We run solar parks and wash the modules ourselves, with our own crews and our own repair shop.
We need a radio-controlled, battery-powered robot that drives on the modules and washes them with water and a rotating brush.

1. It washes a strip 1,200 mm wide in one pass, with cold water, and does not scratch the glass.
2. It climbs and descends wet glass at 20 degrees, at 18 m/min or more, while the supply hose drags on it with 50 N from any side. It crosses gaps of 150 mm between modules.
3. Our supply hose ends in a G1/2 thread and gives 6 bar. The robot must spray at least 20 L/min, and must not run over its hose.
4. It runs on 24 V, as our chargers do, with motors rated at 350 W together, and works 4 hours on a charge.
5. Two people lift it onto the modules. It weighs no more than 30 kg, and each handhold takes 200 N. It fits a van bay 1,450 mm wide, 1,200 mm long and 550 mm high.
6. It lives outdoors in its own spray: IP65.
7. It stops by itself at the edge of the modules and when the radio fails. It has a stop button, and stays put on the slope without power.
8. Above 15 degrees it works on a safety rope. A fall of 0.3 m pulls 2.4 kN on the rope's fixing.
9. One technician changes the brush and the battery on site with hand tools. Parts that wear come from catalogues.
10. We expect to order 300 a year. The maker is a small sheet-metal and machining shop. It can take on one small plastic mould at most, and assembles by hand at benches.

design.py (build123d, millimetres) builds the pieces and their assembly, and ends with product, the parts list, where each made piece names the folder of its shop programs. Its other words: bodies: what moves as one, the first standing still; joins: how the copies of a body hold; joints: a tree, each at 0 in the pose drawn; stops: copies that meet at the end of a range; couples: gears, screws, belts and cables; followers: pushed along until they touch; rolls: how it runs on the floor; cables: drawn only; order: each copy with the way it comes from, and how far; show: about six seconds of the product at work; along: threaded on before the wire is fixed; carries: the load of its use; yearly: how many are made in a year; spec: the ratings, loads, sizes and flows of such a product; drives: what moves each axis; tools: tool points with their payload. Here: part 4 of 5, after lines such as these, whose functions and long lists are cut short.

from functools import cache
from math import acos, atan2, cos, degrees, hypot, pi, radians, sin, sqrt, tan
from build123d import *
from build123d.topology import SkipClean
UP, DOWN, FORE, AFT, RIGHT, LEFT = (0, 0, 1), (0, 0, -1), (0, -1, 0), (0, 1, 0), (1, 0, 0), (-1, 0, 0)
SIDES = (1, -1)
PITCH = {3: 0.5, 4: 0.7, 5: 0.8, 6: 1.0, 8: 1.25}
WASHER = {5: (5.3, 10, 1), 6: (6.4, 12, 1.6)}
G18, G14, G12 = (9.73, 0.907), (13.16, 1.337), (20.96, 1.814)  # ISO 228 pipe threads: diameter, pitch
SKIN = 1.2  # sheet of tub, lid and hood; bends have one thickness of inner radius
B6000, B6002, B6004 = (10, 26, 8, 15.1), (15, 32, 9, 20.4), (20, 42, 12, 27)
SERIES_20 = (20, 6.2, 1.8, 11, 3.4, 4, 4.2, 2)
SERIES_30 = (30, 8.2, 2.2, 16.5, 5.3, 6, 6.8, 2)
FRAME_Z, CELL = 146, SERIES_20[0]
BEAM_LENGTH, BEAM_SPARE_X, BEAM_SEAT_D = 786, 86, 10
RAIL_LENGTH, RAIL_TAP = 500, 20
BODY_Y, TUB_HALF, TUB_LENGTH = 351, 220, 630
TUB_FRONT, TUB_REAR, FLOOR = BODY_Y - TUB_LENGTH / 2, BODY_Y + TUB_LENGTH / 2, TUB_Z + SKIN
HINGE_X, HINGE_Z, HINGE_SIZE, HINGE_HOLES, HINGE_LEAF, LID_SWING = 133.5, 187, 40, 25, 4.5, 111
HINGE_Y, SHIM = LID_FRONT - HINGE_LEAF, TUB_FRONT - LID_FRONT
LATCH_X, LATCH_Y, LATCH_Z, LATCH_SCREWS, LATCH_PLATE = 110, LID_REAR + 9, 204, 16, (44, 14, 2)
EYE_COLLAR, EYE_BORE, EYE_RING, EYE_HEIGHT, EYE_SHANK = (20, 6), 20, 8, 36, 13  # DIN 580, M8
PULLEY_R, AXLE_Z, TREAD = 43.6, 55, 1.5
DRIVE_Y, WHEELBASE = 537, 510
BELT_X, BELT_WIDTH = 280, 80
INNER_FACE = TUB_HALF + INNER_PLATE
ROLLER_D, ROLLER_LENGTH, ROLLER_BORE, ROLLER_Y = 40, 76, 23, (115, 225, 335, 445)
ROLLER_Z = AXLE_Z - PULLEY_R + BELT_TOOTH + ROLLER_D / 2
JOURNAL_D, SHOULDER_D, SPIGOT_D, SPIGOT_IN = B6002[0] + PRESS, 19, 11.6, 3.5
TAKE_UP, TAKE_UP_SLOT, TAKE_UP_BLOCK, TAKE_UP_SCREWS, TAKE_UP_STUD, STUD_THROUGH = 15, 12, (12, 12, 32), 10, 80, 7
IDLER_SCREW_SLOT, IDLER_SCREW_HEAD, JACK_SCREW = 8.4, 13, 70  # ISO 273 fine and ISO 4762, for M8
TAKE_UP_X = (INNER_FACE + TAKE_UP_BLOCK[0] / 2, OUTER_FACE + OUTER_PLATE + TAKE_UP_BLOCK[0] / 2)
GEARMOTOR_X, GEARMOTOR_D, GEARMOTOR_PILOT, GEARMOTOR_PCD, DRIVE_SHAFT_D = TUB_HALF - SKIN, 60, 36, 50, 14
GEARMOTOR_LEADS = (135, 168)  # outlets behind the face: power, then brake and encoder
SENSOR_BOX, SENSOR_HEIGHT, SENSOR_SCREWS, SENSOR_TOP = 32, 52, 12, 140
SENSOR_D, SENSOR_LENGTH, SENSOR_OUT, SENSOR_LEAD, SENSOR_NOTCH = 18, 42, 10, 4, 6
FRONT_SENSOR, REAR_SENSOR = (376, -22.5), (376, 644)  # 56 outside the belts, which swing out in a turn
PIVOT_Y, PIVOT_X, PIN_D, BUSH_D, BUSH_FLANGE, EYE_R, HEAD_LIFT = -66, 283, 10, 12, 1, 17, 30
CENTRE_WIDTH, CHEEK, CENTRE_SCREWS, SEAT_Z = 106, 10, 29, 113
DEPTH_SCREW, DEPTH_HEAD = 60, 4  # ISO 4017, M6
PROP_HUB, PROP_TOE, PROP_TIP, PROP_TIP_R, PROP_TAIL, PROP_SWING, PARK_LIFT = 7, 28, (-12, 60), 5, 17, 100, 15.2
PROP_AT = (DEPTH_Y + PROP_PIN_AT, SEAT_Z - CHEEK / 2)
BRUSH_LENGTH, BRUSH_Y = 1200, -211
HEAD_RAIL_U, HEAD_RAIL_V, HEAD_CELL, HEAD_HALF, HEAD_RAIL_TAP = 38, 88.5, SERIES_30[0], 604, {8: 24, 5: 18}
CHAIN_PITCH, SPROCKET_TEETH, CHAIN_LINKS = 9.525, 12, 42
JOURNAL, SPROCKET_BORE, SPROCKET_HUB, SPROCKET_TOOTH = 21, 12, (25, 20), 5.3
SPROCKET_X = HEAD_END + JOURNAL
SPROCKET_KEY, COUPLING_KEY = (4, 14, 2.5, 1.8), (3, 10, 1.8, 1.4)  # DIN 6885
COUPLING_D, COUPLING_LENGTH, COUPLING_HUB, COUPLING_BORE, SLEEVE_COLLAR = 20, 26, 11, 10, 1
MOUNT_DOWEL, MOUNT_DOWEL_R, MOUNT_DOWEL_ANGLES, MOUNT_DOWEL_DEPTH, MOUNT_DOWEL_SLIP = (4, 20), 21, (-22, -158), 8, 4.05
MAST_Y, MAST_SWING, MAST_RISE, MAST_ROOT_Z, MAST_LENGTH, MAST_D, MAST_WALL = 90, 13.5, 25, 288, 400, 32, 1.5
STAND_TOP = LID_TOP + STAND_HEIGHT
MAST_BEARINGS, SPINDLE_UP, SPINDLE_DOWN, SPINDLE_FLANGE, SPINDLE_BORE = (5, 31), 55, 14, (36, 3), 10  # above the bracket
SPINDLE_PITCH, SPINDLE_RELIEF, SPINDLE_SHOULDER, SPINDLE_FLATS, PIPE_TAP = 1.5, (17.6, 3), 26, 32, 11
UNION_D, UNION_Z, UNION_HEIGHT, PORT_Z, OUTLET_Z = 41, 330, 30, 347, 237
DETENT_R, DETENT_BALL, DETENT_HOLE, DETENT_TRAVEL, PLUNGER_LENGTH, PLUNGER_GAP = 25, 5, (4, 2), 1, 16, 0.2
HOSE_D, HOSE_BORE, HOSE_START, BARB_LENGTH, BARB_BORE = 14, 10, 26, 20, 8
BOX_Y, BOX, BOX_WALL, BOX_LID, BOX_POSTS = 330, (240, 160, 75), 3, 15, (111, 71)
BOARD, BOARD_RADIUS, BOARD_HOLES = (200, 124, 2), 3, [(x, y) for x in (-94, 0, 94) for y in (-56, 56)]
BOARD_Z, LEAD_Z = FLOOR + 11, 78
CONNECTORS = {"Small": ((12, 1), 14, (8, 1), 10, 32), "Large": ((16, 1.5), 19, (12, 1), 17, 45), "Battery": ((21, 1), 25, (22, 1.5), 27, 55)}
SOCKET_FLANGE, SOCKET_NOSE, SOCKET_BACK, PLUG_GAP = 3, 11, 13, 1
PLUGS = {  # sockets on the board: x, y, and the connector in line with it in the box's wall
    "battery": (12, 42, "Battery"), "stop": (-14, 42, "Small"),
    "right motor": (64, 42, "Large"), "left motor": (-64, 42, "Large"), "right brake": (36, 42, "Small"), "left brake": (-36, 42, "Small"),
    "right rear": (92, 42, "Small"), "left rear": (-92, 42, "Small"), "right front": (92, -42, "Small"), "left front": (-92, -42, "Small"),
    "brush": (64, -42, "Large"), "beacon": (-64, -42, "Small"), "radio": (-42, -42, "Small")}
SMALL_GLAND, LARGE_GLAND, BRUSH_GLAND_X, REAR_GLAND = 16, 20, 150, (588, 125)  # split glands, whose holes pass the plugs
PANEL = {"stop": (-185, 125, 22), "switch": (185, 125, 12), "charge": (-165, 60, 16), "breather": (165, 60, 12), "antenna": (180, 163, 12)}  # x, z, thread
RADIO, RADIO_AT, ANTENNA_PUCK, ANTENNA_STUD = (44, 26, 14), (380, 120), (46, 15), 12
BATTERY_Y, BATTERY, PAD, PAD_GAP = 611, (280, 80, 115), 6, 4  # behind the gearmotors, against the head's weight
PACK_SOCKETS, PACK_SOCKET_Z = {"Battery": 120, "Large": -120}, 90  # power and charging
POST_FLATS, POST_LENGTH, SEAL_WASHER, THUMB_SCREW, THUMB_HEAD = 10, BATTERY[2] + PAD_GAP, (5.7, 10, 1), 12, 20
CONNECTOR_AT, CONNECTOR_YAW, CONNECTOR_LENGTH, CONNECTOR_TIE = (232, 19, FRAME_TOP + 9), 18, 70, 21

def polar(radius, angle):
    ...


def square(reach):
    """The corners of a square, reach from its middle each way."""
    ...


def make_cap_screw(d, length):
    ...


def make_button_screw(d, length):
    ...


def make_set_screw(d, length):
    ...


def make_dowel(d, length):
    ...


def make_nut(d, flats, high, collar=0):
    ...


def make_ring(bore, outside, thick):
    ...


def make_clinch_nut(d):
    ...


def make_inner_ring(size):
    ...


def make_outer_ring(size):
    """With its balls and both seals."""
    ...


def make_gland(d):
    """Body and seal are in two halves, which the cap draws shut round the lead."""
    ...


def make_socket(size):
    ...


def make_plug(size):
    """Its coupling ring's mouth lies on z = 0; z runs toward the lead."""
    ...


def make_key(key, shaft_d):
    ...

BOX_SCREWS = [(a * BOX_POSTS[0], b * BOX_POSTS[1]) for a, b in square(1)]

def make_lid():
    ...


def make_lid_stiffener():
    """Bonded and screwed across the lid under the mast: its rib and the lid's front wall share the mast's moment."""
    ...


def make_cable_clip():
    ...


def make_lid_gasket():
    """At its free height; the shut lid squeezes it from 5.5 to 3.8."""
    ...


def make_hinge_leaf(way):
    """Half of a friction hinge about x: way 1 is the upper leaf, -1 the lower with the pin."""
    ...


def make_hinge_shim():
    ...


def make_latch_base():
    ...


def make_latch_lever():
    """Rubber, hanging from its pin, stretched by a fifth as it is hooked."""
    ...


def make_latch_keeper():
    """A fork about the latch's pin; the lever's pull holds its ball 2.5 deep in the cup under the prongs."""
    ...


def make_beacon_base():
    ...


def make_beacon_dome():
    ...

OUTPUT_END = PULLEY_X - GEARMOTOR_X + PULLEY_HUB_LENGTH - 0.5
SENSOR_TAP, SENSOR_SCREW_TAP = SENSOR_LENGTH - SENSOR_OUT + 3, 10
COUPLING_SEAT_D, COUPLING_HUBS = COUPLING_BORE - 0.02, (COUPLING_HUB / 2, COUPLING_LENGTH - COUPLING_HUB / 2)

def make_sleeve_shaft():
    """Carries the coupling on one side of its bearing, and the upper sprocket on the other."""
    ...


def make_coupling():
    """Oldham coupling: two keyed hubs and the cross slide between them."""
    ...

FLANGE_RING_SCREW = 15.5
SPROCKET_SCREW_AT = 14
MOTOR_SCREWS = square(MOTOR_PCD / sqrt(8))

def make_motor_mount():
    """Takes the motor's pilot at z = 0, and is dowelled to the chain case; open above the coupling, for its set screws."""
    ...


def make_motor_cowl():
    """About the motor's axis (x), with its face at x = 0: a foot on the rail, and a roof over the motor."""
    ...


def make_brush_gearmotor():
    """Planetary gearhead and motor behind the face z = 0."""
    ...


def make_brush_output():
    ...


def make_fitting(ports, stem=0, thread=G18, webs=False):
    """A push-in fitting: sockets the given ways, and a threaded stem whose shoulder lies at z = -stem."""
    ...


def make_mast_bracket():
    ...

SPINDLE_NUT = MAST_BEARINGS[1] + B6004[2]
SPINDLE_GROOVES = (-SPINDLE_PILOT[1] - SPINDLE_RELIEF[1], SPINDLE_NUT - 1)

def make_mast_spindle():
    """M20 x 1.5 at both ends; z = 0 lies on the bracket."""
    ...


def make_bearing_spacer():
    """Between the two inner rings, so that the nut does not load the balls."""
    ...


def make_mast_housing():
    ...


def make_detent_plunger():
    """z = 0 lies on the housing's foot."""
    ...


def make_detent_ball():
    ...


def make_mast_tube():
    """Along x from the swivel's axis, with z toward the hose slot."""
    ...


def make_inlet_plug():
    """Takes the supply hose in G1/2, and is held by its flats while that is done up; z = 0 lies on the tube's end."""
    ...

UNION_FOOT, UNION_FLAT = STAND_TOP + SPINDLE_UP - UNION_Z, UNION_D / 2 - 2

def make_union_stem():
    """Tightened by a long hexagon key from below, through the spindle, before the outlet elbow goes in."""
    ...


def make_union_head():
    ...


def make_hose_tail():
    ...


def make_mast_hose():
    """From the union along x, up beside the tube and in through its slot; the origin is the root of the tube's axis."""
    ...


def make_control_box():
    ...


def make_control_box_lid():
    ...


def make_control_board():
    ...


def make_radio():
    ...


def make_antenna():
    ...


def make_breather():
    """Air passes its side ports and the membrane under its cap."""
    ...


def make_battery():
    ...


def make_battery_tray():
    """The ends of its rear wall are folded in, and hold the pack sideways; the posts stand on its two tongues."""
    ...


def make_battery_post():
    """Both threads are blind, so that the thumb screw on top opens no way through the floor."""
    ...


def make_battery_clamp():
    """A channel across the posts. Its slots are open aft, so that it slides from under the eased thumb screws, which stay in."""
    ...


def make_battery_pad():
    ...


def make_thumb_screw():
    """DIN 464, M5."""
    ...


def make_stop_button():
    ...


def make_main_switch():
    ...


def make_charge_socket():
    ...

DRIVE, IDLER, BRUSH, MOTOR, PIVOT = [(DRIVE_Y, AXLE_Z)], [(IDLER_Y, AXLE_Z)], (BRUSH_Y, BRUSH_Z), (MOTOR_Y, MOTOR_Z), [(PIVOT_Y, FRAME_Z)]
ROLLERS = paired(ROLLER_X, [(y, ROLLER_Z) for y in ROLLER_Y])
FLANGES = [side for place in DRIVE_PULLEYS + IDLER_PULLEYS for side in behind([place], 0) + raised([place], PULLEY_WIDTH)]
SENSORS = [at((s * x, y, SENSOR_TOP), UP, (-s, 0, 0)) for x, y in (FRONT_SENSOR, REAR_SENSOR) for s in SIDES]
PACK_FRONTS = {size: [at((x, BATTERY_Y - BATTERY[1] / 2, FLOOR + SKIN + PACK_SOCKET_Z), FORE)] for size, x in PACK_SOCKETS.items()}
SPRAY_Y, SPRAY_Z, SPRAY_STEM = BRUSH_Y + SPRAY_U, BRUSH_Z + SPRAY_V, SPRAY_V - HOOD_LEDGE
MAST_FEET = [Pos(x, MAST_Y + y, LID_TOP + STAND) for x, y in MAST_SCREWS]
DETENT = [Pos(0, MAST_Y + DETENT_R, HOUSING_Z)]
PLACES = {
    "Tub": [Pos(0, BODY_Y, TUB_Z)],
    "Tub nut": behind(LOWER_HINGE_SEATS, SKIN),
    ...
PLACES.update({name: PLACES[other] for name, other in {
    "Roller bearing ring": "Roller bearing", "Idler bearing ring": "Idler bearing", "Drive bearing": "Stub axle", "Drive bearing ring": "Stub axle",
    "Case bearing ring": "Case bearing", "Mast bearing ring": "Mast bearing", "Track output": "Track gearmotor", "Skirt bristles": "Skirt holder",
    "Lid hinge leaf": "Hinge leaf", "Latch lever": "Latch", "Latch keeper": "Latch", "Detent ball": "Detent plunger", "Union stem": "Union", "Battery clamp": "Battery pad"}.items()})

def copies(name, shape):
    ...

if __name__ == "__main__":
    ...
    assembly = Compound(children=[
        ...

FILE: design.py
        *copies("Sleeve shaft", make_sleeve_shaft()),  # Sleeve shaft
        *copies("Coupling", make_coupling()),  # Coupling
        *copies("Coupling key", make_key(COUPLING_KEY, COUPLING_BORE)),  # Coupling key
        *copies("Sleeve screw", make_set_screw(4, 5)),  # Sleeve screw
        *copies("Motor mount", make_motor_mount()),  # Motor mount
        *copies("Mount dowel", make_dowel(*MOUNT_DOWEL)),  # Mount dowel
        *copies("Mount screw", make_cap_screw(5, 40)),  # Mount screw
        *copies("Brush gearmotor", make_brush_gearmotor()),  # Brush gearmotor
        *copies("Brush output", make_brush_output()),  # Brush output
        *copies("Brush motor screw", make_button_screw(4, 12)),  # Brush motor screw
        *copies("Motor cowl", make_motor_cowl()),  # Motor cowl
        *copies("Cowl screw", make_cap_screw(6, 8)),  # Cowl screw
        *copies("Lid", make_lid()),  # Lid
        *copies("Lid nut", make_clinch_nut(5)),  # Lid nut
        *copies("Small lid nut", make_clinch_nut(4)),  # Small lid nut
        *copies("Lid gasket", make_lid_gasket()),  # Lid gasket
        *copies("Lid stiffener", make_lid_stiffener()),  # Lid stiffener
        *copies("Cable clip", make_cable_clip()),  # Cable clip
        *copies("Hinge leaf", make_hinge_leaf(-1)),  # Hinge leaf
        *copies("Lid hinge leaf", make_hinge_leaf(1)),  # Lid hinge leaf
        *copies("Hinge shim", make_hinge_shim()),  # Hinge shim
        *copies("Lower hinge screw", make_button_screw(5, 16)),  # Lower hinge screw
        *copies("Upper hinge screw", make_button_screw(5, 8)),  # Upper hinge screw
        *copies("Latch", make_latch_base()),  # Latch
        *copies("Latch lever", make_latch_lever()),  # Latch lever
        *copies("Latch screw", make_button_screw(4, 6)),  # Latch screw
        *copies("Latch keeper", make_latch_keeper()),  # Latch keeper
        *copies("Keeper screw", make_button_screw(4, 6)),  # Keeper screw
        *copies("Beacon base", make_beacon_base()),  # Beacon base
        *copies("Beacon dome", make_beacon_dome()),  # Beacon dome
        *copies("Beacon nut", make_nut(12, 18, 6)),  # Beacon nut
        *copies("Mast bracket", make_mast_bracket()),  # Mast bracket
        *copies("Mast washer", make_ring(*WASHER[5])),  # Mast washer
        *copies("Mast screw", make_cap_screw(5, 16)),  # Mast screw
        *copies("Mast nut", make_nut(5, 8, 4.7, 1.5)),  # Mast nut
        *copies("Mast spindle", make_mast_spindle()),  # Mast spindle
        *copies("Spindle nut", make_nut(20, 30, 10)),  # Spindle nut
        *copies("Detent plunger", make_detent_plunger()),  # Detent plunger
        *copies("Detent ball", make_detent_ball()),  # Detent ball
        *copies("Detent nut", make_nut(8, 13, 4)),  # Detent nut
        *copies("Mast bearing", make_outer_ring(B6004)),  # Mast bearing
        *copies("Mast bearing ring", make_inner_ring(B6004)),  # Mast bearing ring
        *copies("Bearing spacer", make_bearing_spacer()),  # Bearing spacer
        *copies("Outlet elbow", make_fitting((RIGHT,), STAND_TOP - SPINDLE_DOWN - OUTLET_Z, G14)),  # Outlet elbow
        *copies("Mast housing", make_mast_housing()),  # Mast housing
        *copies("Mast tube", make_mast_tube()),  # Mast tube
        *copies("Union", make_union_head()),  # Union
        *copies("Union stem", make_union_stem()),  # Union stem
        *copies("Hose tail", make_hose_tail()),  # Hose tail
        *copies("Mast hose", make_mast_hose()),  # Mast hose
        *copies("Hose clamp", make_ring(HOSE_D, HOSE_D + 1.6, 7)),  # Hose clamp
        *copies("Inlet plug", make_inlet_plug()),  # Inlet plug
        *copies("Inlet screw", make_button_screw(4, 6)),  # Inlet screw
        *copies("Control box", make_control_box()),  # Control box
        *copies("Box screw", make_button_screw(4, 10)),  # Box screw
        *copies("Control box lid", make_control_box_lid()),  # Control box lid
        *copies("Box lid screw", make_cap_screw(4, 25)),  # Box lid screw
        *copies("Control board", make_control_board()),  # Control board
        *copies("Board screw", make_button_screw(3, 8)),  # Board screw
        *copies("Small socket", make_socket("Small")),  # Small socket
        *copies("Small socket nut", make_nut(12, 14, 3)),  # Small socket nut
        *copies("Small plug", make_plug("Small")),  # Small plug
        *copies("Large socket", make_socket("Large")),  # Large socket
        *copies("Large socket nut", make_nut(16, 19, 3)),  # Large socket nut
        *copies("Large plug", make_plug("Large")),  # Large plug
        *copies("Battery socket", make_socket("Battery")),  # Battery socket
        *copies("Battery socket nut", make_nut(21, 25, 4)),  # Battery socket nut
        *copies("Battery plug", make_plug("Battery")),  # Battery plug
        *copies("Radio", make_radio()),  # Radio
        *copies("Antenna", make_antenna()),  # Antenna
        *copies("Antenna nut", make_nut(12, 15, 3)),  # Antenna nut
        *copies("Breather", make_breather()),  # Breather
        *copies("Breather nut", make_nut(12, 17, 5)),  # Breather nut
        *copies("Small gland", make_gland(SMALL_GLAND)),  # Small gland
        *copies("Small gland nut", make_nut(SMALL_GLAND, 22, 5)),  # Small gland nut
        *copies("Large gland", make_gland(LARGE_GLAND)),  # Large gland
        *copies("Large gland nut", make_nut(LARGE_GLAND, 26, 5)),  # Large gland nut
        *copies("Stop button", make_stop_button()),  # Stop button
        *copies("Stop button nut", make_nut(22, 28, 5)),  # Stop button nut
        *copies("Main switch", make_main_switch()),  # Main switch
        *copies("Main switch nut", make_nut(12, 15, 3)),  # Main switch nut
        *copies("Charge socket", make_charge_socket()),  # Charge socket
        *copies("Charge socket nut", make_nut(16, 19, 3)),  # Charge socket nut
        *copies("Battery tray", make_battery_tray()),  # Battery tray
        *copies("Battery post", make_battery_post()),  # Battery post
        *copies("Post seal", make_ring(*SEAL_WASHER)),  # Post seal
        *copies("Tray screw", make_button_screw(5, 16)),  # Tray screw
        *copies("Battery", make_battery()),  # Battery
        *copies("Battery clamp", make_battery_clamp()),  # Battery clamp
        *copies("Battery pad", make_battery_pad()),  # Battery pad
        *copies("Battery screw", make_thumb_screw()),  # Battery screw
    ])


# ---------------------------------------------------------------- the product

def every(*pieces):
    return [f"{piece}-{k + 1}" for piece in pieces for k in range(len(PLACES[piece]))]


def share(k, parts, *pieces):
    """The k-th of equal shares of each piece's copies."""
    return [name for piece in pieces for name in every(piece)[k * len(PLACES[piece]) // parts:(k + 1) * len(PLACES[piece]) // parts]]


def joined(how, these, those):
    """Each of these with its one of those, which may be fewer."""
    return [[name, those[k * len(those) // len(these)], how] for k, name in enumerate(these)]


def place_of(name):
    piece, _, number = name.rpartition("-")
    return PLACES[piece][int(number) - 1]


def put(names, way=None, travel=60, **more):
    return [{"put": [names] if isinstance(names, str) else names, **({"from": [round(v, 5) for v in way], "travel": travel} if way else {}), **more}]


def fit(names, travel=40, way=1, axis="z_axis"):
    """Steps that bring copies in along an axis of their own."""
    steps = {}
    for name in names:
        steps.setdefault(tuple(round(v, 5) + 0.0 for v in getattr(place_of(name), axis).direction * way), []).append(name)
    return [step for direction, some in steps.items() for step in put(some, direction, travel)]


def group(name, *steps):
    return [{"group": name, "steps": [step for some in steps for step in some]}]


def thread(male, size, start, end):
    d, pitch = size if isinstance(size, tuple) else (size, PITCH[size])
    return {"male": male, "d": d, "pitch": pitch, "from": list(start), "to": list(end)}


def male(size, z0, z1):
    return thread(True, size, (0, 0, z0), (0, 0, z1))


def female(size, z0, z1, x=0, y=0):
    return thread(False, size, (x, y, z0), (x, y, z1))


def made(folder, material, finish, **more):
    return {"folder": folder, "material": material, "finish": finish, **more}


def bought(name, finish, material, grams, **more):
    return {"bought": name, "finish": finish, "material": material, "grams": grams, **more}


def standard(name, finish="stainless steel"):
    return {"bought": name, "finish": finish}


def bearing(name, grams):
    return bought(f"deep-groove ball bearing {name}-2RS, stainless", "stainless steel", "stainless steel 420", grams)


def slot_nut(d, series):
    return bought(f"sliding T-nut M{d}, slot {series[1]:.0f}, stainless", "stainless steel", STAINLESS, d - 2, threads=[female(d, -0.5, series[5] + 1 - series[0] / 2)])


def panel_nut(size, high, grams):
    return bought(f"panel nut M{size[0]} x {size[1]}", "chrome", "brass C360", grams, threads=[female(size, 0, high)])


def gland_nut(d, grams):
    return bought(f"lock nut M{d} x 1.5, polyamide", BLACK, "PA6", grams, threads=[female((d, 1.5), 0, 5)])


def split_gland(d, lead, grams):
    return bought(f"split cable gland M{d} x 1.5, {lead} mm seal, IP66", BLACK, "PA6", grams, threads=[male((d, 1.5), 0, -8)])


def connector(size, name, grams):
    """A socket for the box's wall, its nut, and the plug that screws onto it."""
    panel, _, coupling = CONNECTORS[size][:3]
    return {f"{size} socket": bought(f"panel socket {name}", "chrome", "zinc", grams[0], threads=[male(panel, 0, -SOCKET_BACK), male(coupling, SOCKET_NOSE, SOCKET_FLANGE)]),
            f"{size} socket nut": panel_nut(panel, 4 if size == "Battery" else 3, grams[1]),
            f"{size} plug": bought(f"plug {name}", BLACK, "PA6", grams[2], threads=[female(coupling, 0, SOCKET_NOSE - SOCKET_FLANGE - PLUG_GAP)])}


def push_in(name, stem=0, size=G18, finish="#17171a plastic", material="PBT-GF30", grams=22):
    return bought(name, finish, material, grams, **({"threads": [male(size, -stem, -stem - 8)]} if stem else {}))


PLATE, SHEET, PROFILE, STEEL, STAINLESS, SHAFT = "aluminium 6061-T6", "aluminium 5052-H32", "aluminium 6063-T6", "structural steel S355", "stainless steel 304", "stainless steel 303"
WHITE, GREY, CHARCOAL, DARK, BLACK, BRIGHT = "#f6f6f6 paint", "#5b6670 paint", "#2c343d paint", "#171c24 paint", "#121214 plastic", "aluminium"
SIDE_NAMES = ("right", "left")
TRACK_MOTOR = "brushed planetary gear motor 24 V 100 W 3000 rpm, 40:1, IP65, with spring-applied brake and Hall encoder"
BRUSH_MOTOR = "brushed planetary gear motor 24 V 150 W 3000 rpm, 12.5:1, IP65"
HINGE, LATCH, UNION = "torque hinge 40 x 40, 2.5 N m", "rubber draw latch with T-grip, pulls 50 N when hooked", "rotary union G1/4, 90 degrees, stem with hexagon socket, brass, 10 bar"
BEACON = "LED dome lamp 50 mm, green and red (both give amber), 24 V 2 W, IP67"
ENCLOSURE, STRIP_BRUSH, FLANGE_UNIT = "ABS enclosure 240 x 160 x 90, IP65, with lid seal", "strip brush in aluminium h-profile, nylon", "self-aligning flange bearing unit KFL002, stainless"
CASE_BEARING, PLUNGER = "double-row angular contact ball bearing 3002-2RS, stainless", "ball plunger M8 with acetal ball, 20 to 35 N, stainless"

PIECES = {
    "Tub": made("tub", SHEET, DARK),
    "Tub nut": standard("CLINCH M5"),
    "Small tub nut": standard("CLINCH M4"),
    "Side rail": made("side_rail", PROFILE, CHARCOAL),
    "Rail nut": slot_nut(5, SERIES_20),
    "Rail screw": standard("ISO7380 M5x10"),
    "Handle": bought("bridge handle, 132 between screws", "#f59a0c plastic", "PA6-GF30", 70),
    "Handle nut": slot_nut(5, SERIES_20),
    "Handle screw": standard("ISO4762 M5x12"),
    "Anchor block": made("anchor_block", PLATE, BRIGHT),
    "Anchor screw": standard("ISO7380 M6x20"),
    "Anchor eye": bought("lifting eye bolt DIN 580 M8, stainless, for 140 kg, breaks over 8.2 kN", "stainless steel", STAINLESS, 55, threads=[male(8, 0, -EYE_SHANK)]),
    "Cross beam": made("cross_beam", PROFILE, CHARCOAL),
    "Beam screw": standard("ISO4762 M5x30"),
    "Beam nut": slot_nut(5, SERIES_20),
    "Bracket washer": standard("ISO7089 M5"),
    "Bracket screw": standard("ISO4762 M5x12"),
    "Cable tie": bought("cable tie 4.8 x 200", BLACK, "PA6", 1, flexible=True),
    "Connector tie": bought("cable tie 4.8 x 200", BLACK, "PA6", 1, flexible=True),
    "Cable connector": bought("in-line connector, two poles, 25 A, IP68, keyed", BLACK, "PA6", 30),
    "Inner plate": made("inner_plate", PLATE, CHARCOAL),
    "Outer plate": made("outer_plate", PLATE, BRIGHT),
    "Plate spacer": made("plate_spacer", PLATE, BRIGHT),
    "Inner post screw": standard("ISO7380 M5x16"),
    "Outer post screw": standard("ISO4762 M5x12"),
    "Roller": made("roller", "acetal (POM)", "white plastic"),
    "Roller axle": made("roller_axle", PLATE, BRIGHT),
    "Roller bearing": bearing("6000", 14),
    "Roller bearing ring": bearing("6000", 5),
    "Roller clip": standard("DIN6799 9"),
    "Track gearmotor": bought(TRACK_MOTOR, "dark grey paint", "steel C45", 1600, threads=[female(5, 0, -14, x, y) for x, y in square(GEARMOTOR_PCD / sqrt(8))]),
    "Track output": bought(TRACK_MOTOR, "steel", "alloy steel 42CrMo4", 140, threads=[female(6, OUTPUT_END, OUTPUT_END - 17)]),
    "Gearmotor screw": standard("ISO7380 M5x16"),
    "Drive key": bought("parallel key DIN 6885 A 5 x 5 x 25", "stainless steel", STAINLESS, 5),
    "Drive pulley": made("drive_pulley", PLATE, BRIGHT),
    "End washer": bought("large washer ISO 7093, M6", "stainless steel", STAINLESS, 3),
    "End screw": standard("ISO4762 M6x16"),
    "Drive bearing": bearing("6002", 23),
    "Drive bearing ring": bearing("6002", 9),
    "Stub axle": made("stub_axle", SHAFT, "stainless steel"),
    "Stub washer": bought("large washer ISO 7093, M8", "stainless steel", STAINLESS, 6),
    "Stub screw": standard("ISO4762 M8x16"),
    "Idler pulley": made("idler_pulley", PLATE, BRIGHT),
    "Idler axle": made("idler_axle", "aluminium 7075-T6", BRIGHT, threads=[thread(False, 5, *[(s * SPIGOT_D / 2, 0, TAKE_UP_X[0] - INNER_FACE) for s in (-1, 1)])]),
    "Idler bearing": bearing("6002", 23),
    "Idler bearing ring": bearing("6002", 9),
    "Idler clip": standard("DIN6799 12"),
    "Idler washer": bought("large washer ISO 7093, M8", "stainless steel", STAINLESS, 6),
    "Idler screw": standard("ISO4762 M8x16"),
    "Pulley flange": made("pulley_flange", SHEET, BRIGHT),
    "Flange screw": standard("ISO7380 M3x8"),
    "Take-up block": made("take_up_block", PLATE, BRIGHT),
    "Block screw": standard("ISO7380 M4x12"),
    "Take-up screw": standard(f"ROD M5x{TAKE_UP_STUD}"),
    "Jack screw": standard(f"ISO4017 M5x{JACK_SCREW}"),
    "Take-up nut": standard("ISO4032 M5"),
    "Take-up lock nut": standard("ISO4032 M5"),
    "Track belt": bought("endless timing belt 80 T10-1300, aramid cords, diamond facing of 30 Shore A rubber, for wet glass to 27 degrees", "black rubber", "rubber NR", 1340),
    "Front sensor bracket": made("front_sensor_bracket", STEEL, GREY),
    "Front sensor screw": standard("ISO7380 M5x8"),
    "Rear sensor bracket": made("rear_sensor_bracket", STEEL, GREY),
    "Rear sensor screw": standard("ISO7380 M4x6"),
    "Sensor housing": made("sensor_housing", "acetal (POM)", BLACK, threads=[female((SENSOR_D, 1), -SENSOR_HEIGHT, SENSOR_TAP - SENSOR_HEIGHT)]),
    "Housing screw": standard("ISO7380 M3x10"),
    "Edge sensor": bought("ultrasonic sensor M18, 30 to 300 mm, 24 V 0.7 W, NPN, IP67", BLACK, "PBT-GF30", 30, threads=[male((SENSOR_D, 1), 0, SENSOR_LENGTH)]),
    "Sensor nut": panel_nut((SENSOR_D, 1), 4, 8),
    "Pivot base": made("pivot_base", PLATE, GREY),
    "Pivot arm": made("pivot_arm", PLATE, GREY),

    "Pivot bush": bought("flanged polymer plain bearing 10 x 12 x 16", "grey plastic", "acetal (POM)", 1),
    "Stop dowel": bought("spring pin ISO 8752 6 x 24, stainless", "stainless steel", "stainless spring steel 301", 3.4),
    "Pivot pin": made("pivot_pin", SHAFT, "stainless steel"),
    "Spring clip": bought("R-clip 2 mm for a 10 mm pin", "stainless steel", "stainless spring steel 301", 2),
    "Centre back": made("centre_back", PLATE, GREY),
    "Centre cheek": made("centre_cheek", PLATE, GREY),
    "Centre bar": made("centre_bar", PLATE, GREY),
    "Depth bar": made("depth_bar", PLATE, GREY),
    "Depth screw": standard(f"ISO4017 M6x{DEPTH_SCREW}"),
    "Depth nut": standard("ISO4032 M6"),
    "Parking prop": made("parking_prop", PLATE, GREY),
    "Prop pin": bought("spring pin ISO 8752 5 x 28, stainless", "stainless steel", "stainless spring steel 301", 2.8),
    "Head rail": made("head_rail", PROFILE, CHARCOAL),
    "Head nut": slot_nut(6, SERIES_30),
    "Lug base": made("lug_base", PLATE, GREY),
    "Head lug": made("head_lug", PLATE, GREY),
    "Lug screw": standard("ISO4762 M6x14"),
    "P-clip": bought("rubber-lined P-clip 7, for M6, stainless", "stainless steel", STAINLESS, 5),
    "Depth angle": made("depth_angle", PROFILE, GREY),
    "Angle screw": standard("ISO4762 M6x14"),
    "Lid buffer": standard("FOOT 12x7", "black rubber"),
    "Right end plate": made("right_end_plate", PLATE, CHARCOAL),
    "Left end plate": made("left_end_plate", PLATE, CHARCOAL),
    "Rail end screw": standard("ISO10642 M5x20"),
    "Rail core screw": standard("ISO4762 M8x25"),
    "Rail corner screw": standard("ISO4762 M5x20"),
    "Hood block": made("hood_block", PLATE, BRIGHT),
    "Hood block screw": standard("ISO7380 M4x12"),
    "Hood": made("hood", SHEET, WHITE),
    "Grip washer": standard("ISO7089 M6"),
    "Grip screw": standard("ISO7380 M6x10"),
    "Skirt holder": bought(STRIP_BRUSH, BRIGHT, PROFILE, 200),
    "Skirt bristles": bought(STRIP_BRUSH, "#8d7a5c plastic", "PA6", 80),
    "Skirt screw": standard("ISO7380 M4x10"),
    "Skirt nut": standard("ISO10511 M4"),
    "Feed tee": push_in("push-in tee 10 mm, 10 bar"),
    "Nozzle tee": push_in("push-in branch tee 10 mm x G1/8, 10 bar", SPRAY_STEM),
    "Nozzle elbow": push_in("push-in elbow 10 mm x G1/8, 10 bar", SPRAY_STEM),
    "Inner spray tube": made("inner_spray_tube", "PA6", BLACK),
    "Outer spray tube": made("outer_spray_tube", "PA6", BLACK),
    "Nozzle": bought("flat spray nozzle G1/8, 140 degrees, 6 L/min at 3 bar", "brass", "brass CW617N", 13, threads=[female(G18, 0, -8.5)]),
    "Roller brush": bought("roller brush 150 x 1200, tufts of soft 0.2 mm nylon filament on a 50 x 4 PVC tube", "#c9b68c plastic", "PA6", 1700),
    "Brush plug": made("brush_plug", "acetal (POM)", "white plastic"),
    "Drive stub": made("drive_stub", SHAFT, "stainless steel"),
    "Idle stub": made("idle_stub", SHAFT, "stainless steel"),
    "Cross pin": bought("spring pin ISO 8752 5 x 50, stainless", "stainless steel", "stainless spring steel 301", 5),
    "Brush door": made("brush_door", PLATE, CHARCOAL),
    "Door nut": standard("CLINCH M5"),
    "Door screw": standard("ISO4762 M5x12"),
    "Flange unit": bought(FLANGE_UNIT, "stainless steel", STAINLESS, 70),
    "Flange unit ring": bought(FLANGE_UNIT, "stainless steel", "stainless steel 420", 25, threads=[thread(False, 4, (11, 0, FLANGE_RING_SCREW - 1), (B6002[0] / 2, 0, FLANGE_RING_SCREW - 1))]),
    "Ring screw": standard("ISO4026 M4x4"),
    "Unit bolt": standard("ISO7380 M6x20"),
    "Unit nut": standard("ISO7040 M6"),
    "Chain case": made("chain_case", PLATE, GREY),
    "Case screw": standard("ISO7380 M5x16"),
    "Case bearing": bought(CASE_BEARING, "stainless steel", "stainless steel 420", 31),
    "Case bearing ring": bought(CASE_BEARING, "stainless steel", "stainless steel 420", 13),
    "Shaft clip": standard("DIN6799 12"),
    "Sprocket key": bought("parallel key DIN 6885 A 4 x 4 x 14", "stainless steel", STAINLESS, 2),
    "Sprocket": bought("sprocket 06B, 12 teeth, hardened, bore 12 with keyway", "blackened steel", "steel C45", 75, threads=[thread(False, 5, (-SPROCKET_HUB[0] / 2, 0, SPROCKET_SCREW_AT), (-SPROCKET_BORE / 2, 0, SPROCKET_SCREW_AT))]),
    "Sprocket screw": standard("ISO4026 M5x6"),
    "Chain": bought(f"roller chain 06B-1, {CHAIN_LINKS} links with a connecting link, nickel-plated, greased", "steel", "steel C45", 163),
    "Chain shoe": made("chain_shoe", "acetal (POM)", "white plastic"),
    "Shoe washer": standard("ISO7089 M5"),
    "Shoe screw": standard("ISO4762 M5x30"),
    "Shoe nut": standard("ISO4032 M5"),
    "Case gasket": made("case_gasket", "foam", "black rubber"),
    "Chain cover": made("chain_cover", "ASA", "#5b6670 plastic"),
    "Cover screw": standard("ISO4762 M4x14"),
    "Sleeve shaft": made("sleeve_shaft", SHAFT, "stainless steel"),
    "Coupling": bought("Oldham coupling 20 x 26, keyed bores 10, 7 N m rated and 14 peak, for 0.5 mm and 1.5 degrees", "stainless steel", "stainless steel 420", 45,
                       threads=[thread(False, 4, (0, COUPLING_D / 2, z), (0, COUPLING_BORE / 2, z)) for z in COUPLING_HUBS]),
    "Coupling key": bought("parallel key DIN 6885 A 3 x 3 x 10", "stainless steel", STAINLESS, 0.7),
    "Sleeve screw": standard("ISO4026 M4x5"),
    "Motor mount": made("motor_mount", PLATE, DARK),
    "Mount dowel": standard("ISO2338 4x20"),
    "Mount screw": standard("ISO4762 M5x40"),
    "Brush gearmotor": bought(BRUSH_MOTOR, "steel", "steel C45", 1450, threads=[female(4, 0, -12, x, y) for x, y in MOTOR_SCREWS]),
    "Brush output": bought(BRUSH_MOTOR, "steel", "alloy steel 42CrMo4", 35),
    "Brush motor screw": standard("ISO7380 M4x12"),
    "Motor cowl": made("motor_cowl", SHEET, DARK),
    "Cowl screw": standard("ISO4762 M6x8"),
    "Lid": made("lid", SHEET, WHITE),
    "Lid nut": standard("CLINCH M5"),
    "Small lid nut": standard("CLINCH M4"),
    "Lid gasket": bought("self-adhesive soft EPDM sponge strip 9 x 5.5, 10 kPa, joined to a frame", "black rubber", "foam", 20),
    "Lid stiffener": made("lid_stiffener", SHEET, BRIGHT),
    "Cable clip": bought("self-adhesive cable clip 16 x 16, for 3 mm", BLACK, "PA6", 0.7),
    "Hinge leaf": bought(HINGE, "black paint", "zinc", 30),
    "Lid hinge leaf": bought(HINGE, "black paint", "zinc", 25),
    "Hinge shim": made("hinge_shim", PLATE, CHARCOAL),
    "Lower hinge screw": standard("ISO7380 M5x16"),
    "Upper hinge screw": standard("ISO7380 M5x8"),
    "Latch": bought(LATCH, "stainless steel", STAINLESS, 14),
    "Latch lever": bought(LATCH, "black rubber", "rubber EPDM", 13),
    "Latch screw": standard("ISO7380 M4x6"),
    "Latch keeper": bought("fork keeper for a ball of 15, stainless", "stainless steel", STAINLESS, 19),
    "Keeper screw": standard("ISO7380 M4x6"),
    "Beacon base": bought(BEACON, BLACK, "ASA", 50, threads=[male((12, 1.5), 0, -14)]),
    "Beacon dome": bought(BEACON, "#eceef8 plastic", "PC", 20),
    "Beacon nut": standard("ISO4035 M12x1.5"),
    "Mast bracket": made("mast_bracket", STEEL, GREY),
    "Mast washer": standard("ISO7089 M5"),
    "Mast screw": standard("ISO4762 M5x16"),
    "Mast nut": standard("ISO7040 M5"),
    "Mast spindle": made("mast_spindle", SHAFT, "stainless steel", threads=[male((B6004[0], SPINDLE_PITCH), -SPINDLE_DOWN, SPINDLE_GROOVES[0]), male((B6004[0], SPINDLE_PITCH), SPINDLE_UP, SPINDLE_NUT + 2)]),
    "Spindle nut": standard("ISO4035 M20x1.5"),
    "Detent plunger": bought(PLUNGER, "stainless steel", STAINLESS, 4, threads=[male(8, -PLUNGER_GAP, -PLUNGER_GAP - PLUNGER_LENGTH)]),
    "Detent ball": bought(PLUNGER, "white plastic", "acetal (POM)", 0.1),
    "Detent nut": standard("ISO4035 M8"),
    "Mast bearing": bearing("6004", 49),
    "Mast bearing ring": bearing("6004", 20),
    "Bearing spacer": made("bearing_spacer", PLATE, BRIGHT),
    "Outlet elbow": push_in("push-in elbow 10 mm x G1/4, brass, 16 bar", STAND_TOP - SPINDLE_DOWN - OUTLET_Z, G14, "brass", "brass CW617N", 50),
    "Mast housing": made("mast_housing", PLATE, GREY),
    "Mast tube": made("mast_tube", PLATE, GREY),
    "Union": bought(UNION, "brass", "brass CW617N", 250, threads=[thread(False, G14, (UNION_FLAT, 0, PORT_Z - UNION_Z), (UNION_FLAT - 10, 0, PORT_Z - UNION_Z))]),
    "Union stem": bought(UNION, "brass", "brass CW617N", 30, threads=[male(G14, UNION_FOOT, UNION_FOOT - 9)]),
    "Hose tail": bought("hose tail G1/4 x 10", "chrome", "brass CW617N", 25, threads=[male(G14, 0, -8)]),
    "Mast hose": bought("polyurethane hose 14 x 10, 15 bar", "#f9a02b plastic", "TPU", 30, flexible=True),
    "Hose clamp": bought("ear clamp 14, stainless", "stainless steel", STAINLESS, 2),
    "Inlet plug": made("inlet_plug", SHAFT, "stainless steel"),
    "Inlet screw": standard("ISO7380 M4x6"),
    "Control box": bought(ENCLOSURE, "light grey plastic", "ABS V0", 340, threads=[female(4, a, b, x, y) for x, y in BOX_SCREWS for a, b in ((0, 12), (BOX[2], BOX[2] - 14))] + [female(3, BOARD_Z - FLOOR, BOX_WALL, x, y) for x, y in BOARD_HOLES]),
    "Box screw": standard("ISO7380 M4x10"),
    "Control box lid": bought("lid of the " + ENCLOSURE, "light grey plastic", "ABS V0", 155),
    "Box lid screw": standard("ISO4762 M4x25"),
    "Control board": made("control_board", "FR4", "green plastic"),
    "Board screw": standard("ISO7380 M3x8"),
    **connector("Small", "M8, keyed, up to five poles, 3 A, IP67", (8, 1.5, 7)),
    **connector("Large", "M12, T-coded, two contacts a pole, 24 A, IP67", (17, 2.5, 20)),
    **connector("Battery", "21, keyed, two poles, 30 A, IP68", (25, 4, 32)),
    "Radio": bought("potted radio transceiver 433 MHz, 5 V 0.5 W, serial in and out, IP67", BLACK, "ABS", 22),
    "Antenna": bought("puck antenna 433 MHz, 46 x 15, IP67", BLACK, "ASA", 30, threads=[male((12, 0.75), 0, -ANTENNA_STUD)]),
    "Antenna nut": panel_nut((12, 0.75), 3, 2),
    "Breather": bought("pressure-equalising vent M12 x 1.5 with ePTFE membrane and O-ring, IP68", BLACK, "PA6", 2.5, threads=[male((12, 1.5), 0, -10)]),
    "Breather nut": gland_nut(12, 0.8),
    "Small gland": split_gland(SMALL_GLAND, SENSOR_LEAD, 8),
    "Small gland nut": gland_nut(SMALL_GLAND, 1.2),
    "Large gland": split_gland(LARGE_GLAND, 7, 12),
    "Large gland nut": gland_nut(LARGE_GLAND, 1.6),
    "Stop button": bought("emergency stop button 22 mm, one opening contact, 24 V 3 A, IP65", "red plastic", "PA6", 45, threads=[male((22, 1.5), 0, -12)]),
    "Stop button nut": panel_nut((22, 1.5), 5, 12),
    "Main switch": bought("toggle switch, two poles, 24 V 30 A, IP67", BLACK, "PA6", 45, threads=[male((12, 0.75), 0, 11)]),
    "Main switch nut": panel_nut((12, 0.75), 3, 2),
    "Charge socket": bought("charging socket GX16, two poles, 30 V 7 A, with cap, IP65", "chrome", "zinc", 20, threads=[male((16, 1), 0, -12)]),
    "Charge socket nut": panel_nut((16, 1), 3, 2.5),
    "Battery tray": made("battery_tray", SHEET, BRIGHT),
    "Battery post": made("battery_post", PLATE, BRIGHT),
    "Post seal": bought("bonded sealing washer M5, stainless with an NBR lip", "stainless steel", STAINLESS, 0.4),
    "Tray screw": standard("ISO7380 M5x16"),
    "Battery": bought("lithium-ion battery pack 25.2 V 35 Ah, IP65, with protection board, thermistor, 30 A fuse and two sockets", "#1d4f9c plastic", "ABS V0", 4100,
                      threads=[thread(True, CONNECTORS[size][2], *[(x, -BATTERY[1] / 2 - out, PACK_SOCKET_Z) for out in (SOCKET_NOSE, 0)]) for size, x in PACK_SOCKETS.items()]),
    "Battery clamp": made("battery_clamp", SHEET, BRIGHT),
    "Battery pad": bought("self-adhesive EPDM sponge strip 30 x 6", "black rubber", "foam", 4),
    "Battery screw": bought("knurled thumb screw DIN 464 M5 x 12, stainless", "stainless steel", STAINLESS, 15, threads=[male(5, 0, -THUMB_SCREW)]),
}


def track_steps(k):
    s, side = SIDES[k], SIDE_NAMES[k]
    out, mine = (s, 0, 0), lambda *pieces: share(k, 2, *pieces)
    blocks, block_screws = mine("Take-up block"), [share(k + 2 * plate, 4, "Block screw") for plate in (0, 1)]

    def flange(wheel, outer):
        return [step for piece in ("Pulley flange", "Flange screw") for step in fit(share(2 * wheel + outer, len(FLANGES), piece))]

    def on_bearings(wheel, axle, rings, inners, clips):
        return put(wheel) + put([rings[0], inners[0]], (-s, 0, 0)) + put(axle, out, 130) + put([rings[1], inners[1]], out) + fit(clips, way=-1, axis="x_axis")

    steps = group(f"{side} inner plate", put(mine("Inner plate")), put(blocks[0], out), fit(block_screws[0])) + put(f"@{side} inner plate", out)
    steps += group(f"{side} rail", put(mine("Side rail")), put(mine("Rail nut", "Handle nut"), AFT, RAIL_LENGTH)) + put(f"@{side} rail", out) + fit(mine("Rail screw"))
    steps += put(mine("Track gearmotor", "Track output"), path=[[-s * 54, 0, 0], [0, 0, 90], [-s * 30, 0, 0], [0, 0, 130]]) + fit(mine("Gearmotor screw")) + put(mine("Drive key"), UP, 140)
    steps += group(f"{side} drive pulley", put(mine("Drive pulley")), flange(k, False)) + put(f"@{side} drive pulley", out, 100) + fit(mine("End washer"), 70) + fit(mine("End screw"), 90)
    steps += group(f"{side} stub axle", put(mine("Stub axle")), put(mine("Drive bearing", "Drive bearing ring"), (-s, 0, 0))) + put(f"@{side} stub axle", out)
    for n in range(k * len(ROLLER_Y), (k + 1) * len(ROLLER_Y)):
        one = lambda piece: share(n, len(ROLLERS), piece)
        steps += group(f"roller {n + 1}", on_bearings(one("Roller"), one("Roller axle"), one("Roller bearing"), one("Roller bearing ring"), one("Roller clip"))) + put(f"@roller {n + 1}", out, 120)
    steps += put(mine("Plate spacer"), out, 120) + fit(mine("Inner post screw"))
    steps += group(f"{side} idler", on_bearings(mine("Idler pulley"), mine("Idler axle"), mine("Idler bearing"), mine("Idler bearing ring"), mine("Idler clip")), flange(k + 2, False)) + put(f"@{side} idler", out, 130)
    steps += put(mine("Track belt"), out, 110) + flange(k, True) + flange(k + 2, True)  # the belt slides on along the teeth, and comes off the same way
    steps += group(f"{side} outer plate", put(mine("Outer plate")), put(blocks[1], out), fit(block_screws[1])) + put(f"@{side} outer plate", out) + fit(mine("Stub washer", "Idler washer"))
    steps += fit(mine("Outer post screw", "Stub screw", "Idler screw"))
    # The stud is set fast in the axle with thread-locker, and its two nuts stand ahead of plate, flange and belt; the jack screw's stand outside the plate.
    # The idler's screw is tightened last, once the belt is tensioned
    nuts, lock_nuts = mine("Take-up nut"), mine("Take-up lock nut")
    steps += fit(mine("Take-up screw"), TAKE_UP_STUD + 10) + fit(nuts[:1]) + fit(lock_nuts[:1]) + put(nuts[1], out)
    steps += group(f"{side} jack screw", put(mine("Jack screw")), put(lock_nuts[1], FORE, JACK_SCREW)) + put(f"@{side} jack screw", AFT, JACK_SCREW)
    steps += put(mine("Anchor block"), path=[[-s * 60, -30, 0], [0, 0, 200]]) + fit(mine("Anchor eye")) + fit(mine("Anchor screw"))
    return steps + fit(mine("Handle"), 80) + fit(mine("Handle screw"), 80)


WELDING = [
    *[step for k in (0, 1) for step in group(f"{SIDE_NAMES[k]} pivot", put(f"Pivot base-{k + 1}"), put(f"Pivot arm-{k + 1}", FORE), fit(share(k, 2, "Pivot bush", "Stop dowel")))],
    *[step for k in (0, 1) for step in group(f"{SIDE_NAMES[k]} lug", put(f"Lug base-{k + 1}"), put(f"Head lug-{k + 1}", AFT))],
    *group("centre bracket", put("Centre back-1"), put("Centre bar-1", DOWN), put("Centre cheek-1", RIGHT), put("Centre cheek-2", LEFT), put("Depth bar-1", DOWN)),
    *group("mast arm", put("Mast housing-1"), fit(["Mast tube-1"], axis="x_axis")),
]
CHASSIS = [
    *put("Tub-1"), *fit(every("Tub nut", "Small tub nut")), *track_steps(0), *track_steps(1),
    *group("beam", put("Cross beam-1"), put(every("Beam nut"), RIGHT, BEAM_LENGTH + 20)), *put("@beam", FORE), *fit(every("Beam screw")),
    *put(["@right pivot"], FORE, 100), *put(["@left pivot"], FORE, 100), *put("@centre bracket", FORE, 160), *put(every("Front sensor bracket"), FORE),
    *fit(every("Bracket washer")), *fit(every("Bracket screw", "Front sensor screw")),
    *put("Parking prop-1", path=[[0, 12, 0], [0, 0, 60]]), *fit(["Prop pin-1"], CENTRE_WIDTH),
    *[step for k in (1, 2) for step in group(f"depth screw {k}", put(f"Depth screw-{k}"), put(f"Depth nut-{k}", DOWN)) + put(f"@depth screw {k}", UP)],
    *fit(every("Rear sensor bracket"), axis="x_axis"), *fit(every("Rear sensor screw")),
    *[step for k in range(len(SENSORS)) for step in group(f"sensor {k + 1}", put(f"Sensor housing-{k + 1}"), put(f"Edge sensor-{k + 1}", DOWN), fit([f"Sensor nut-{k + 1}"])) + put(f"@sensor {k + 1}", DOWN)],
    *fit(every("Housing screw")),
]
SOCKETS, SOCKET_NUTS, LEAD_PLUGS = (every(*[f"{size} {piece}" for size in CONNECTORS]) for piece in ("socket", "socket nut", "plug"))
ELECTRICS = [
    *fit(every("Small gland", "Large gland"), 30), *fit(every("Small gland nut", "Large gland nut"), 20),
    *fit(every("Stop button", "Charge socket", "Breather", "Antenna"), 70), *fit(every("Main switch"), way=-1),
    *fit(every("Stop button nut", "Main switch nut", "Charge socket nut", "Breather nut", "Antenna nut"), 50), *fit(["Radio-1"]),
    # The box is wired from its sockets to its board and shut on the bench; every lead of the robot plugs into it from outside
    *group("control box", put("Control box-1"), put("Control board-1", UP, 90), fit(every("Board screw"), 90), fit(SOCKETS), fit(SOCKET_NUTS, 20), put("Control box lid-1", UP), fit(every("Box lid screw"))),
    *put("@control box", UP, 220), *fit(every("Box screw")),
    *put("Battery tray-1", UP, 220), *fit(every("Battery post"), 220), *fit(every("Post seal"), 15), *fit(every("Tray screw")), *put("Battery-1", UP, 220),
    *group("battery clamp", put("Battery clamp-1"), put("Battery pad-1", DOWN)), *put("@battery clamp", UP, 100), *fit(every("Battery screw"), 100),
    *fit(LEAD_PLUGS, 15), *put("Cable connector-1", UP), *put(every("Cable tie", "Connector tie"), in_place="tied"),
]
LID = [
    *group("mast", put("Mast bracket-1"), put("Mast spindle-1", UP), fit(["Spindle nut-1"]), put(["Mast bearing-1", "Mast bearing ring-1"], UP, 70),
           put("@mast arm", UP, 80), put("Bearing spacer-1", UP), put(["Mast bearing-2", "Mast bearing ring-2"], UP), fit(["Spindle nut-2"]), put(every("Union", "Union stem"), UP), put("Outlet elbow-1", DOWN),
           put(every("Detent plunger", "Detent ball"), DOWN), fit(["Detent nut-1"]), fit(["Hose tail-1"], 25),
           # The hose is clamped to the inlet plug outside the tube, and drawn in from the tip with it
           fit(["Hose clamp-1"], 20), put("Mast hose-1", in_place="threaded"), fit(["Hose clamp-2"], 70), fit(["Inlet plug-1"], 70), fit(["Inlet screw-1"])),
    *group("lid", put("Lid-1"), fit(every("Lid nut", "Small lid nut"), 10), put("Lid gasket-1", DOWN), put("Lid stiffener-1", DOWN), put(every("Cable clip"), DOWN), put(every("Beacon base", "Beacon dome"), UP), fit(["Beacon nut-1"]),
           *[fit(every(piece)[len(MAST_FEET):]) for piece in ("Mast washer", "Mast screw", "Mast nut")],
           put("@mast", UP, 80), *[fit(every(piece)[:len(MAST_FEET)]) for piece in ("Mast washer", "Mast screw", "Mast nut")]),
    *put(every("Latch keeper"), AFT), *fit(every("Keeper screw")), *put("@lid", UP, 80), *put(every("Hinge shim"), FORE), *put(share(0, 2, "Hinge leaf", "Lid hinge leaf"), FORE), *put(share(1, 2, "Hinge leaf", "Lid hinge leaf"), FORE),
    *fit(every("Lower hinge screw", "Upper hinge screw")), *put(share(0, 2, "Latch", "Latch lever"), AFT), *put(share(1, 2, "Latch", "Latch lever"), AFT), *fit(every("Latch screw")),
]
HEAD = [
    *group("brush", put("Roller brush-1"), fit(every("Brush plug"), 70), fit(every("Cross pin"), 110)),
    *[step for k, shaft in enumerate(("Drive stub-1", "Sleeve shaft-1")) for step in group(
        f"sprocket shaft {k + 1}", put(shaft), put(share(k, 2, "Case bearing", "Case bearing ring"), RIGHT), fit(share(k, 2, "Shaft clip"), way=-1, axis="x_axis"), fit(share(k, 2, "Sprocket key"), 20, axis="x_axis"))],
    *group("chain side", put("Chain case-1"), put("@sprocket shaft 1", LEFT), put("@sprocket shaft 2", LEFT), fit(["Shoe nut-1"]), fit(["Chain shoe-1"]), fit(["Shoe washer-1"]), fit(["Shoe screw-1"]),
           fit(["Coupling key-2"], 20, axis="x_axis"), put("Coupling-1", LEFT)),
    *group("right end", put("Right end plate-1"), put("Hood block-1", LEFT), fit(share(0, 2, "Hood block screw"))),
    *group("left end", put("Left end plate-1"), fit(every("Door nut"), 10), put("Hood block-2", RIGHT), fit(share(1, 2, "Hood block screw"))),
    *group("idle side", put("Brush door-1"), put(every("Flange unit", "Flange unit ring"), LEFT), fit(every("Unit bolt")), fit(every("Unit nut")), put("Idle stub-1", RIGHT), fit(["Ring screw-1"])),
    *group("brush motor", put(every("Brush gearmotor", "Brush output")), fit(["Coupling key-1"], 20, axis="x_axis"), put("Motor mount-1", RIGHT), fit(every("Brush motor screw")), fit(every("Mount dowel"), 20)),
    *group("spray bar", put("Feed tee-1"), fit(every("Inner spray tube")), put("Nozzle tee-1", RIGHT), put("Nozzle tee-2", LEFT), fit(every("Outer spray tube")), put("Nozzle elbow-1", RIGHT), put("Nozzle elbow-2", LEFT)),
    *group("hood", put("Hood-1"), put("@spray bar", UP), put(every("Nozzle"), DOWN, 80)),
    *group("head", put("Head rail-1"), put(every("Head nut"), RIGHT, 2 * HEAD_HALF), put("@right end", RIGHT), put("@left end", LEFT), fit(every("Rail end screw", "Rail core screw", "Rail corner screw")),
           put("@chain side", RIGHT), fit(every("Case screw")), fit(every("Sprocket")), fit(every("Sprocket screw"), 20), put("Chain-1", in_place="wound"),
           put("Case gasket-1", RIGHT), put("Chain cover-1", RIGHT), fit(every("Cover screw"), 60),
           put("@brush motor", path=[[-30, 0, 0], [0, 0, 90]]), fit(every("Mount screw"), 45), fit(every("Sleeve screw")), put("Motor cowl-1", UP), fit(every("Cowl screw"), 70),
           put("@right lug", AFT), put("@left lug", AFT), fit(every("P-clip")), fit(every("Lug screw")), put("@hood", UP, 140), fit(every("Grip washer")), fit(every("Grip screw")),
           put("Depth angle-1", AFT), fit(every("Angle screw"), 50), put("Lid buffer-1", UP),
           put(every("Skirt holder", "Skirt bristles"), DOWN), fit(every("Skirt screw")), put(every("Skirt nut"), path=[[0, 8, 0], [0, 0, -40]])),
    *put("@head", UP, 120), *fit(every("Pivot pin"), 50), *fit(every("Spring clip"), axis="x_axis"),
    # The brush goes in last, and is changed the same way: by the door's three screws
    *put("@brush", LEFT, BRUSH_LENGTH + 20), *put("@idle side", LEFT), *fit(every("Door screw")),
]


def pieces_of(steps):
    """The copies that these steps bring in."""
    return [name for step in steps for name in (pieces_of(step["steps"]) if "group" in step else step["put"]) if name[0] != "@"]


BODIES = {
    "brush": every("Roller brush", "Brush plug", "Drive stub", "Idle stub", "Cross pin", "Flange unit ring", "Ring screw") + share(0, 2, "Case bearing ring", "Shaft clip", "Sprocket key", "Sprocket", "Sprocket screw"),
    "brush motor shaft": every("Brush output", "Coupling", "Coupling key", "Sleeve shaft", "Sleeve screw") + share(1, 2, "Case bearing ring", "Shaft clip", "Sprocket key", "Sprocket", "Sprocket screw"),
    "mast": every("Mast housing", "Mast tube", "Mast bearing", "Union", "Hose tail", "Mast hose", "Hose clamp", "Inlet plug", "Inlet screw"),
    "detent ball": every("Detent ball"),
    "parking prop": every("Parking prop"),
    **{f"{side} latch lever": share(k, 2, "Latch lever") for k, side in enumerate(SIDE_NAMES)},
    **{f"{side} pin": share(k, 2, "Pivot pin", "Spring clip") for k, side in enumerate(SIDE_NAMES)},
    **{f"{side} drive pulley": share(k, 2, "Drive pulley", "Track output", "Drive key", "End washer", "End screw", "Drive bearing") + share(k, 4, "Pulley flange", "Flange screw") for k, side in enumerate(SIDE_NAMES)},
    **{f"{side} idler pulley": share(k, 2, "Idler pulley", "Idler bearing") + share(k + 2, 4, "Pulley flange", "Flange screw") for k, side in enumerate(SIDE_NAMES)},
    **{f"roller {n + 1}": share(n, len(ROLLERS), "Roller", "Roller bearing") for n in range(len(ROLLERS))},
}
MOVING = {name for names in BODIES.values() for name in names}
BODIES["head"] = [name for name in pieces_of(HEAD) + every("Lug base", "Head lug") if name not in MOVING]
BODIES["lid"] = [name for name in pieces_of(LID[:2]) + every("Lid hinge leaf", "Upper hinge screw", "Latch", "Latch screw") if name not in MOVING]


def hinge(name, on, moves, x, spot, **more):
    return {"name": name, "type": "hinge", "on": on, "moves": moves, "at": [x, *spot], "axis": list(RIGHT), **more}


def cable(d, *points, finish="black rubber"):
    """points: place and heading, with the body first if it is not the frame."""
    return {"d": d, "finish": finish, "through": [[p[0] if len(p) == 3 else "frame", list(p[-2]), list(p[-1])] for p in points]}


def plug_tail(size):
    return SOCKET_FLANGE + PLUG_GAP + CONNECTORS[size][4]


def in_wall(plug, out):
    """A point on the axis of a connector in the box's wall, this far outside."""
    x, y, _ = PLUGS[plug]
    way = AFT if y > 0 else FORE
    return (x, BOX_Y + way[1] * (BOX[1] / 2 + out), LEAD_Z), way


def pigtail(plug):
    """Up from its socket on the board to the back of the connector in line with it."""
    x, y, size = PLUGS[plug]
    return cable({"Small": 3, "Large": 6, "Battery": 8}[size], ((x, BOX_Y + y, BOARD_Z + BOARD[2]), UP), ((x, BOX_Y + y, LEAD_Z - 25), UP), in_wall(plug, -SOCKET_BACK))


def from_box(plug):
    return in_wall(plug, plug_tail(PLUGS[plug][2]))


def from_pack(size):
    return (PACK_FRONTS[size][0] * Pos(0, 0, plug_tail(size))).position, FORE


def behind_panel(name, depth, rise=0):
    x, z, _ = PANEL[name]
    return (x, TUB_REAR - depth, z + rise), AFT


def side_cables(k):
    s, side = SIDES[k], SIDE_NAMES[k]
    out, (power, brake) = (s, 0, 0), [(s * (GEARMOTOR_X - back), DRIVE_Y, AXLE_Z + 35) for back in GEARMOTOR_LEADS]
    front_x, lead_z, under_beam = PLUGS[f"{side} front"][0], *[z - SENSOR_LEAD / 2 - 0.2 for z in (SENSOR_TOP, FRAME_Z - CELL)]
    sensor_top = SENSOR_TOP - SENSOR_HEIGHT - SENSOR_OUT + SENSOR_LENGTH
    return [
        cable(7, from_box(f"{side} motor"), ((s * 70, 484, 103), (s * 0.3, 0, 1)), ((s * 80, 510, 128), AFT), (power, DOWN)),
        cable(4, from_box(f"{side} brake"), ((s * 40, 478, 98), (0, 1, 1)), ((s * 48, 516, 116), AFT), (brake, DOWN)),
        cable(SENSOR_LEAD, from_box(f"{side} rear"), ((s * 130, 470, 72), out), ((s * 194, 505, 94), (0, 1, 0.4)), ((s * 194, REAR_GLAND[0] - 18, REAR_GLAND[1] - 3), AFT), ((s * 210, *REAR_GLAND), out), ((s * 243, *REAR_GLAND), out),
              ((s * 272, 616, 131), AFT), ((s * 302, REAR_SENSOR[1], lead_z), out), ((s * (REAR_SENSOR[0] - 18), REAR_SENSOR[1], lead_z), out), ((s * (REAR_SENSOR[0] - 12), REAR_SENSOR[1], lead_z), out), ((s * REAR_SENSOR[0], REAR_SENSOR[1], sensor_top), DOWN)),
        cable(SENSOR_LEAD, from_box(f"{side} front"), ((front_x, TUB_FRONT - 23, LEAD_Z), FORE), ((s * 104, 1, 96), (s * 0.3, 0, 1)), ((s * 140, 4, under_beam), out), ((s * 250, 4, under_beam), out), ((s * 300, -14, 116), (s, -0.4, 0)),
              ((s * (FRONT_SENSOR[0] - 18), FRONT_SENSOR[1], lead_z), out), ((s * (FRONT_SENSOR[0] - 12), FRONT_SENSOR[1], lead_z), out), ((s * FRONT_SENSOR[0], FRONT_SENSOR[1], sensor_top), DOWN)),
    ]


CONNECTOR_WAY = Vector(polar(1, CONNECTOR_YAW))
CONNECTOR_ENDS = [Vector(CONNECTOR_AT) + CONNECTOR_WAY * (s * CONNECTOR_LENGTH / 2) for s in SIDES]
SWITCH_BACK, RADIO_X, UNDER_BEAM = SKIN + 28, TUB_HALF - SKIN - RADIO[2] / 2, FRAME_Z - CELL - 3.7

product = {
    "name": "Tracked solar panel cleaning robot",
    "yearly": 300,
    "pieces": PIECES,
    "bodies": {"frame": [], **BODIES},
    "joins": [
        # TIG fillet welds
        *joined("weld", every("Pivot arm", "Head lug"), every("Pivot base", "Lug base")), *joined("weld", every("Centre cheek"), ["Centre back-1"]),
        *[[bar, cheek, "weld"] for bar in every("Centre bar", "Depth bar") for cheek in every("Centre cheek")], ["Mast tube-1", "Mast housing-1", "weld"],
        *joined("press", every("Tub nut", "Small tub nut"), ["Tub-1"]), *joined("press", every("Lid nut", "Small lid nut"), ["Lid-1"]), *joined("press", every("Door nut"), ["Left end plate-1"]),
        *[join for name, seat, shaft in (("Roller", every("Roller"), every("Roller axle")), ("Idler", every("Idler pulley"), every("Idler axle")), ("Drive", every("Drive pulley"), every("Stub axle")),
                                         ("Case", ["Chain case-1"], ["Drive stub-1", "Sleeve shaft-1"]), ("Mast", ["Mast housing-1"], ["Mast spindle-1"]))
          for join in joined("press", every(f"{name} bearing"), seat) + joined("press", every(f"{name} bearing ring"), shaft)],
        *joined("press", every("Pivot bush"), every("Pivot arm")), *joined("press", every("Stop dowel"), every("Pivot arm")),
        *joined("press", every("Cross pin"), every("Brush plug")), *joined("press", every("Mount dowel"), ["Motor mount-1"]), ["Prop pin-1", "Depth bar-1", "press"],
        *joined("snap", every("Spring clip", "Shaft clip"), every("Pivot pin", "Drive stub", "Sleeve shaft")),
        *joined("snap", every("Roller clip"), every("Roller axle")), *joined("snap", every("Idler clip"), every("Idler axle")),
        # The push-in fittings hold their tubes by a toothed collet, and let go at the release ring
        *joined("press", every("Inner spray tube"), ["Feed tee-1"]), *joined("press", every("Inner spray tube"), every("Nozzle tee")),
        *joined("press", every("Outer spray tube"), every("Nozzle tee")), *joined("press", every("Outer spray tube"), every("Nozzle elbow")),
        *joined("crimp", every("Hose clamp"), ["Mast hose-1"]), *joined("press", ["Hose tail-1", "Inlet plug-1"], ["Mast hose-1"]),
        *joined("glue", every("Lid gasket", "Lid stiffener", "Cable clip"), ["Lid-1"]), ["Radio-1", "Tub-1", "glue"], ["Battery pad-1", "Battery clamp-1", "glue"], ["Lid buffer-1", "Depth angle-1", "glue"],
        *joined("tie", every("Cable tie", "Connector tie"), ["Cross beam-1"]), ["Connector tie-1", "Cable connector-1", "tie"], ["Skirt bristles-1", "Skirt holder-1", "crimp"],
    ],
    "joints": [
        *[hinge(f"{side} drive", "frame", f"{side} drive pulley", s * BELT_X, DRIVE[0]) for s, side in zip(SIDES, SIDE_NAMES)],
        *[hinge(f"{side} idler", "frame", f"{side} idler pulley", s * BELT_X, IDLER[0]) for s, side in zip(SIDES, SIDE_NAMES)],
        *[hinge(f"roller {n + 1}", "frame", f"roller {n + 1}", s * BELT_X, (y, ROLLER_Z)) for n, (s, y) in enumerate((s, y) for s in SIDES for y in ROLLER_Y)],
        # The head rests on its locked depth screws with 17 mm of bristle pressure. A turn of them gives 2.1 mm, and from 20 mm of pressure to 6 mm clear of the glass
        # they keep their whole 10 mm of thread. The skirt is 6 mm clear, and the nozzles, 85 mm up, spray 466 mm each at a pitch of 290; at 20 mm of pressure
        # they spray 436, and the skirt is raised in its slots. For charging and storage the head stands on its prop, with the bristles 24 mm clear
        hinge("head lift", "frame", "head", 0, PIVOT[0], axis=list(LEFT), range=[0, HEAD_LIFT], holds_by="hand"),
        hinge("parking prop", "frame", "parking prop", 0, PROP_AT, range=[0, PROP_SWING], after={"head lift": HEAD_LIFT}),
        *[hinge(f"{side} pin", "frame", f"{side} pin", s * PIVOT_X, PIVOT[0]) for s, side in zip(SIDES, SIDE_NAMES)],
        hinge("brush motor", "head", "brush motor shaft", SPROCKET_X, MOTOR),
        hinge("brush", "head", "brush", 0, BRUSH),
        *[hinge(f"{side} latch", "lid", f"{side} latch lever", s * LATCH_X, (LATCH_Y, LATCH_Z), range=[0, 90], holds_by=share(k, 2, "Latch lever", "Latch keeper"))
          for k, (s, side) in enumerate(zip(SIDES, SIDE_NAMES))],
        hinge("lid", "frame", "lid", 0, (HINGE_Y, HINGE_Z), range=[0, LID_SWING], after={"right latch": 90, "left latch": 90, "mast": -MAST_SWING}, holds_by=["Lid hinge leaf-1", "Hinge leaf-1"]),
        hinge("mast", "lid", "mast", 0, (MAST_Y, MAST_ROOT_Z), axis=list(UP)),
        # Parks the mast aft while the lid is open: 25 N on a ball that sits at 53 degrees holds 50 N at R25, or 1.3 N m
        {"name": "detent", "type": "slide", "on": "lid", "moves": "detent ball", "at": list(DETENT[0].position), "axis": list(UP), "range": [0, DETENT_TRAVEL]},
    ],
    "followers": [{"joint": "detent", "between": ["Detent ball-1", "Mast housing-1"], "toward": 1}],
    "stops": [
        {"joint": "head lift", "at": 0, "between": ["Depth angle-1", "Depth screw-1"]}, {"joint": "head lift", "at": HEAD_LIFT, "between": ["Head lug-1", "Stop dowel-1"]},
        *[{"joint": "parking prop", "at": end, "between": ["Parking prop-1", "Depth bar-1"]} for end in (0, PROP_SWING)],
        {"joint": "lid", "at": LID_SWING, "between": ["Mast housing-1", "Lid buffer-1"]},
    ],
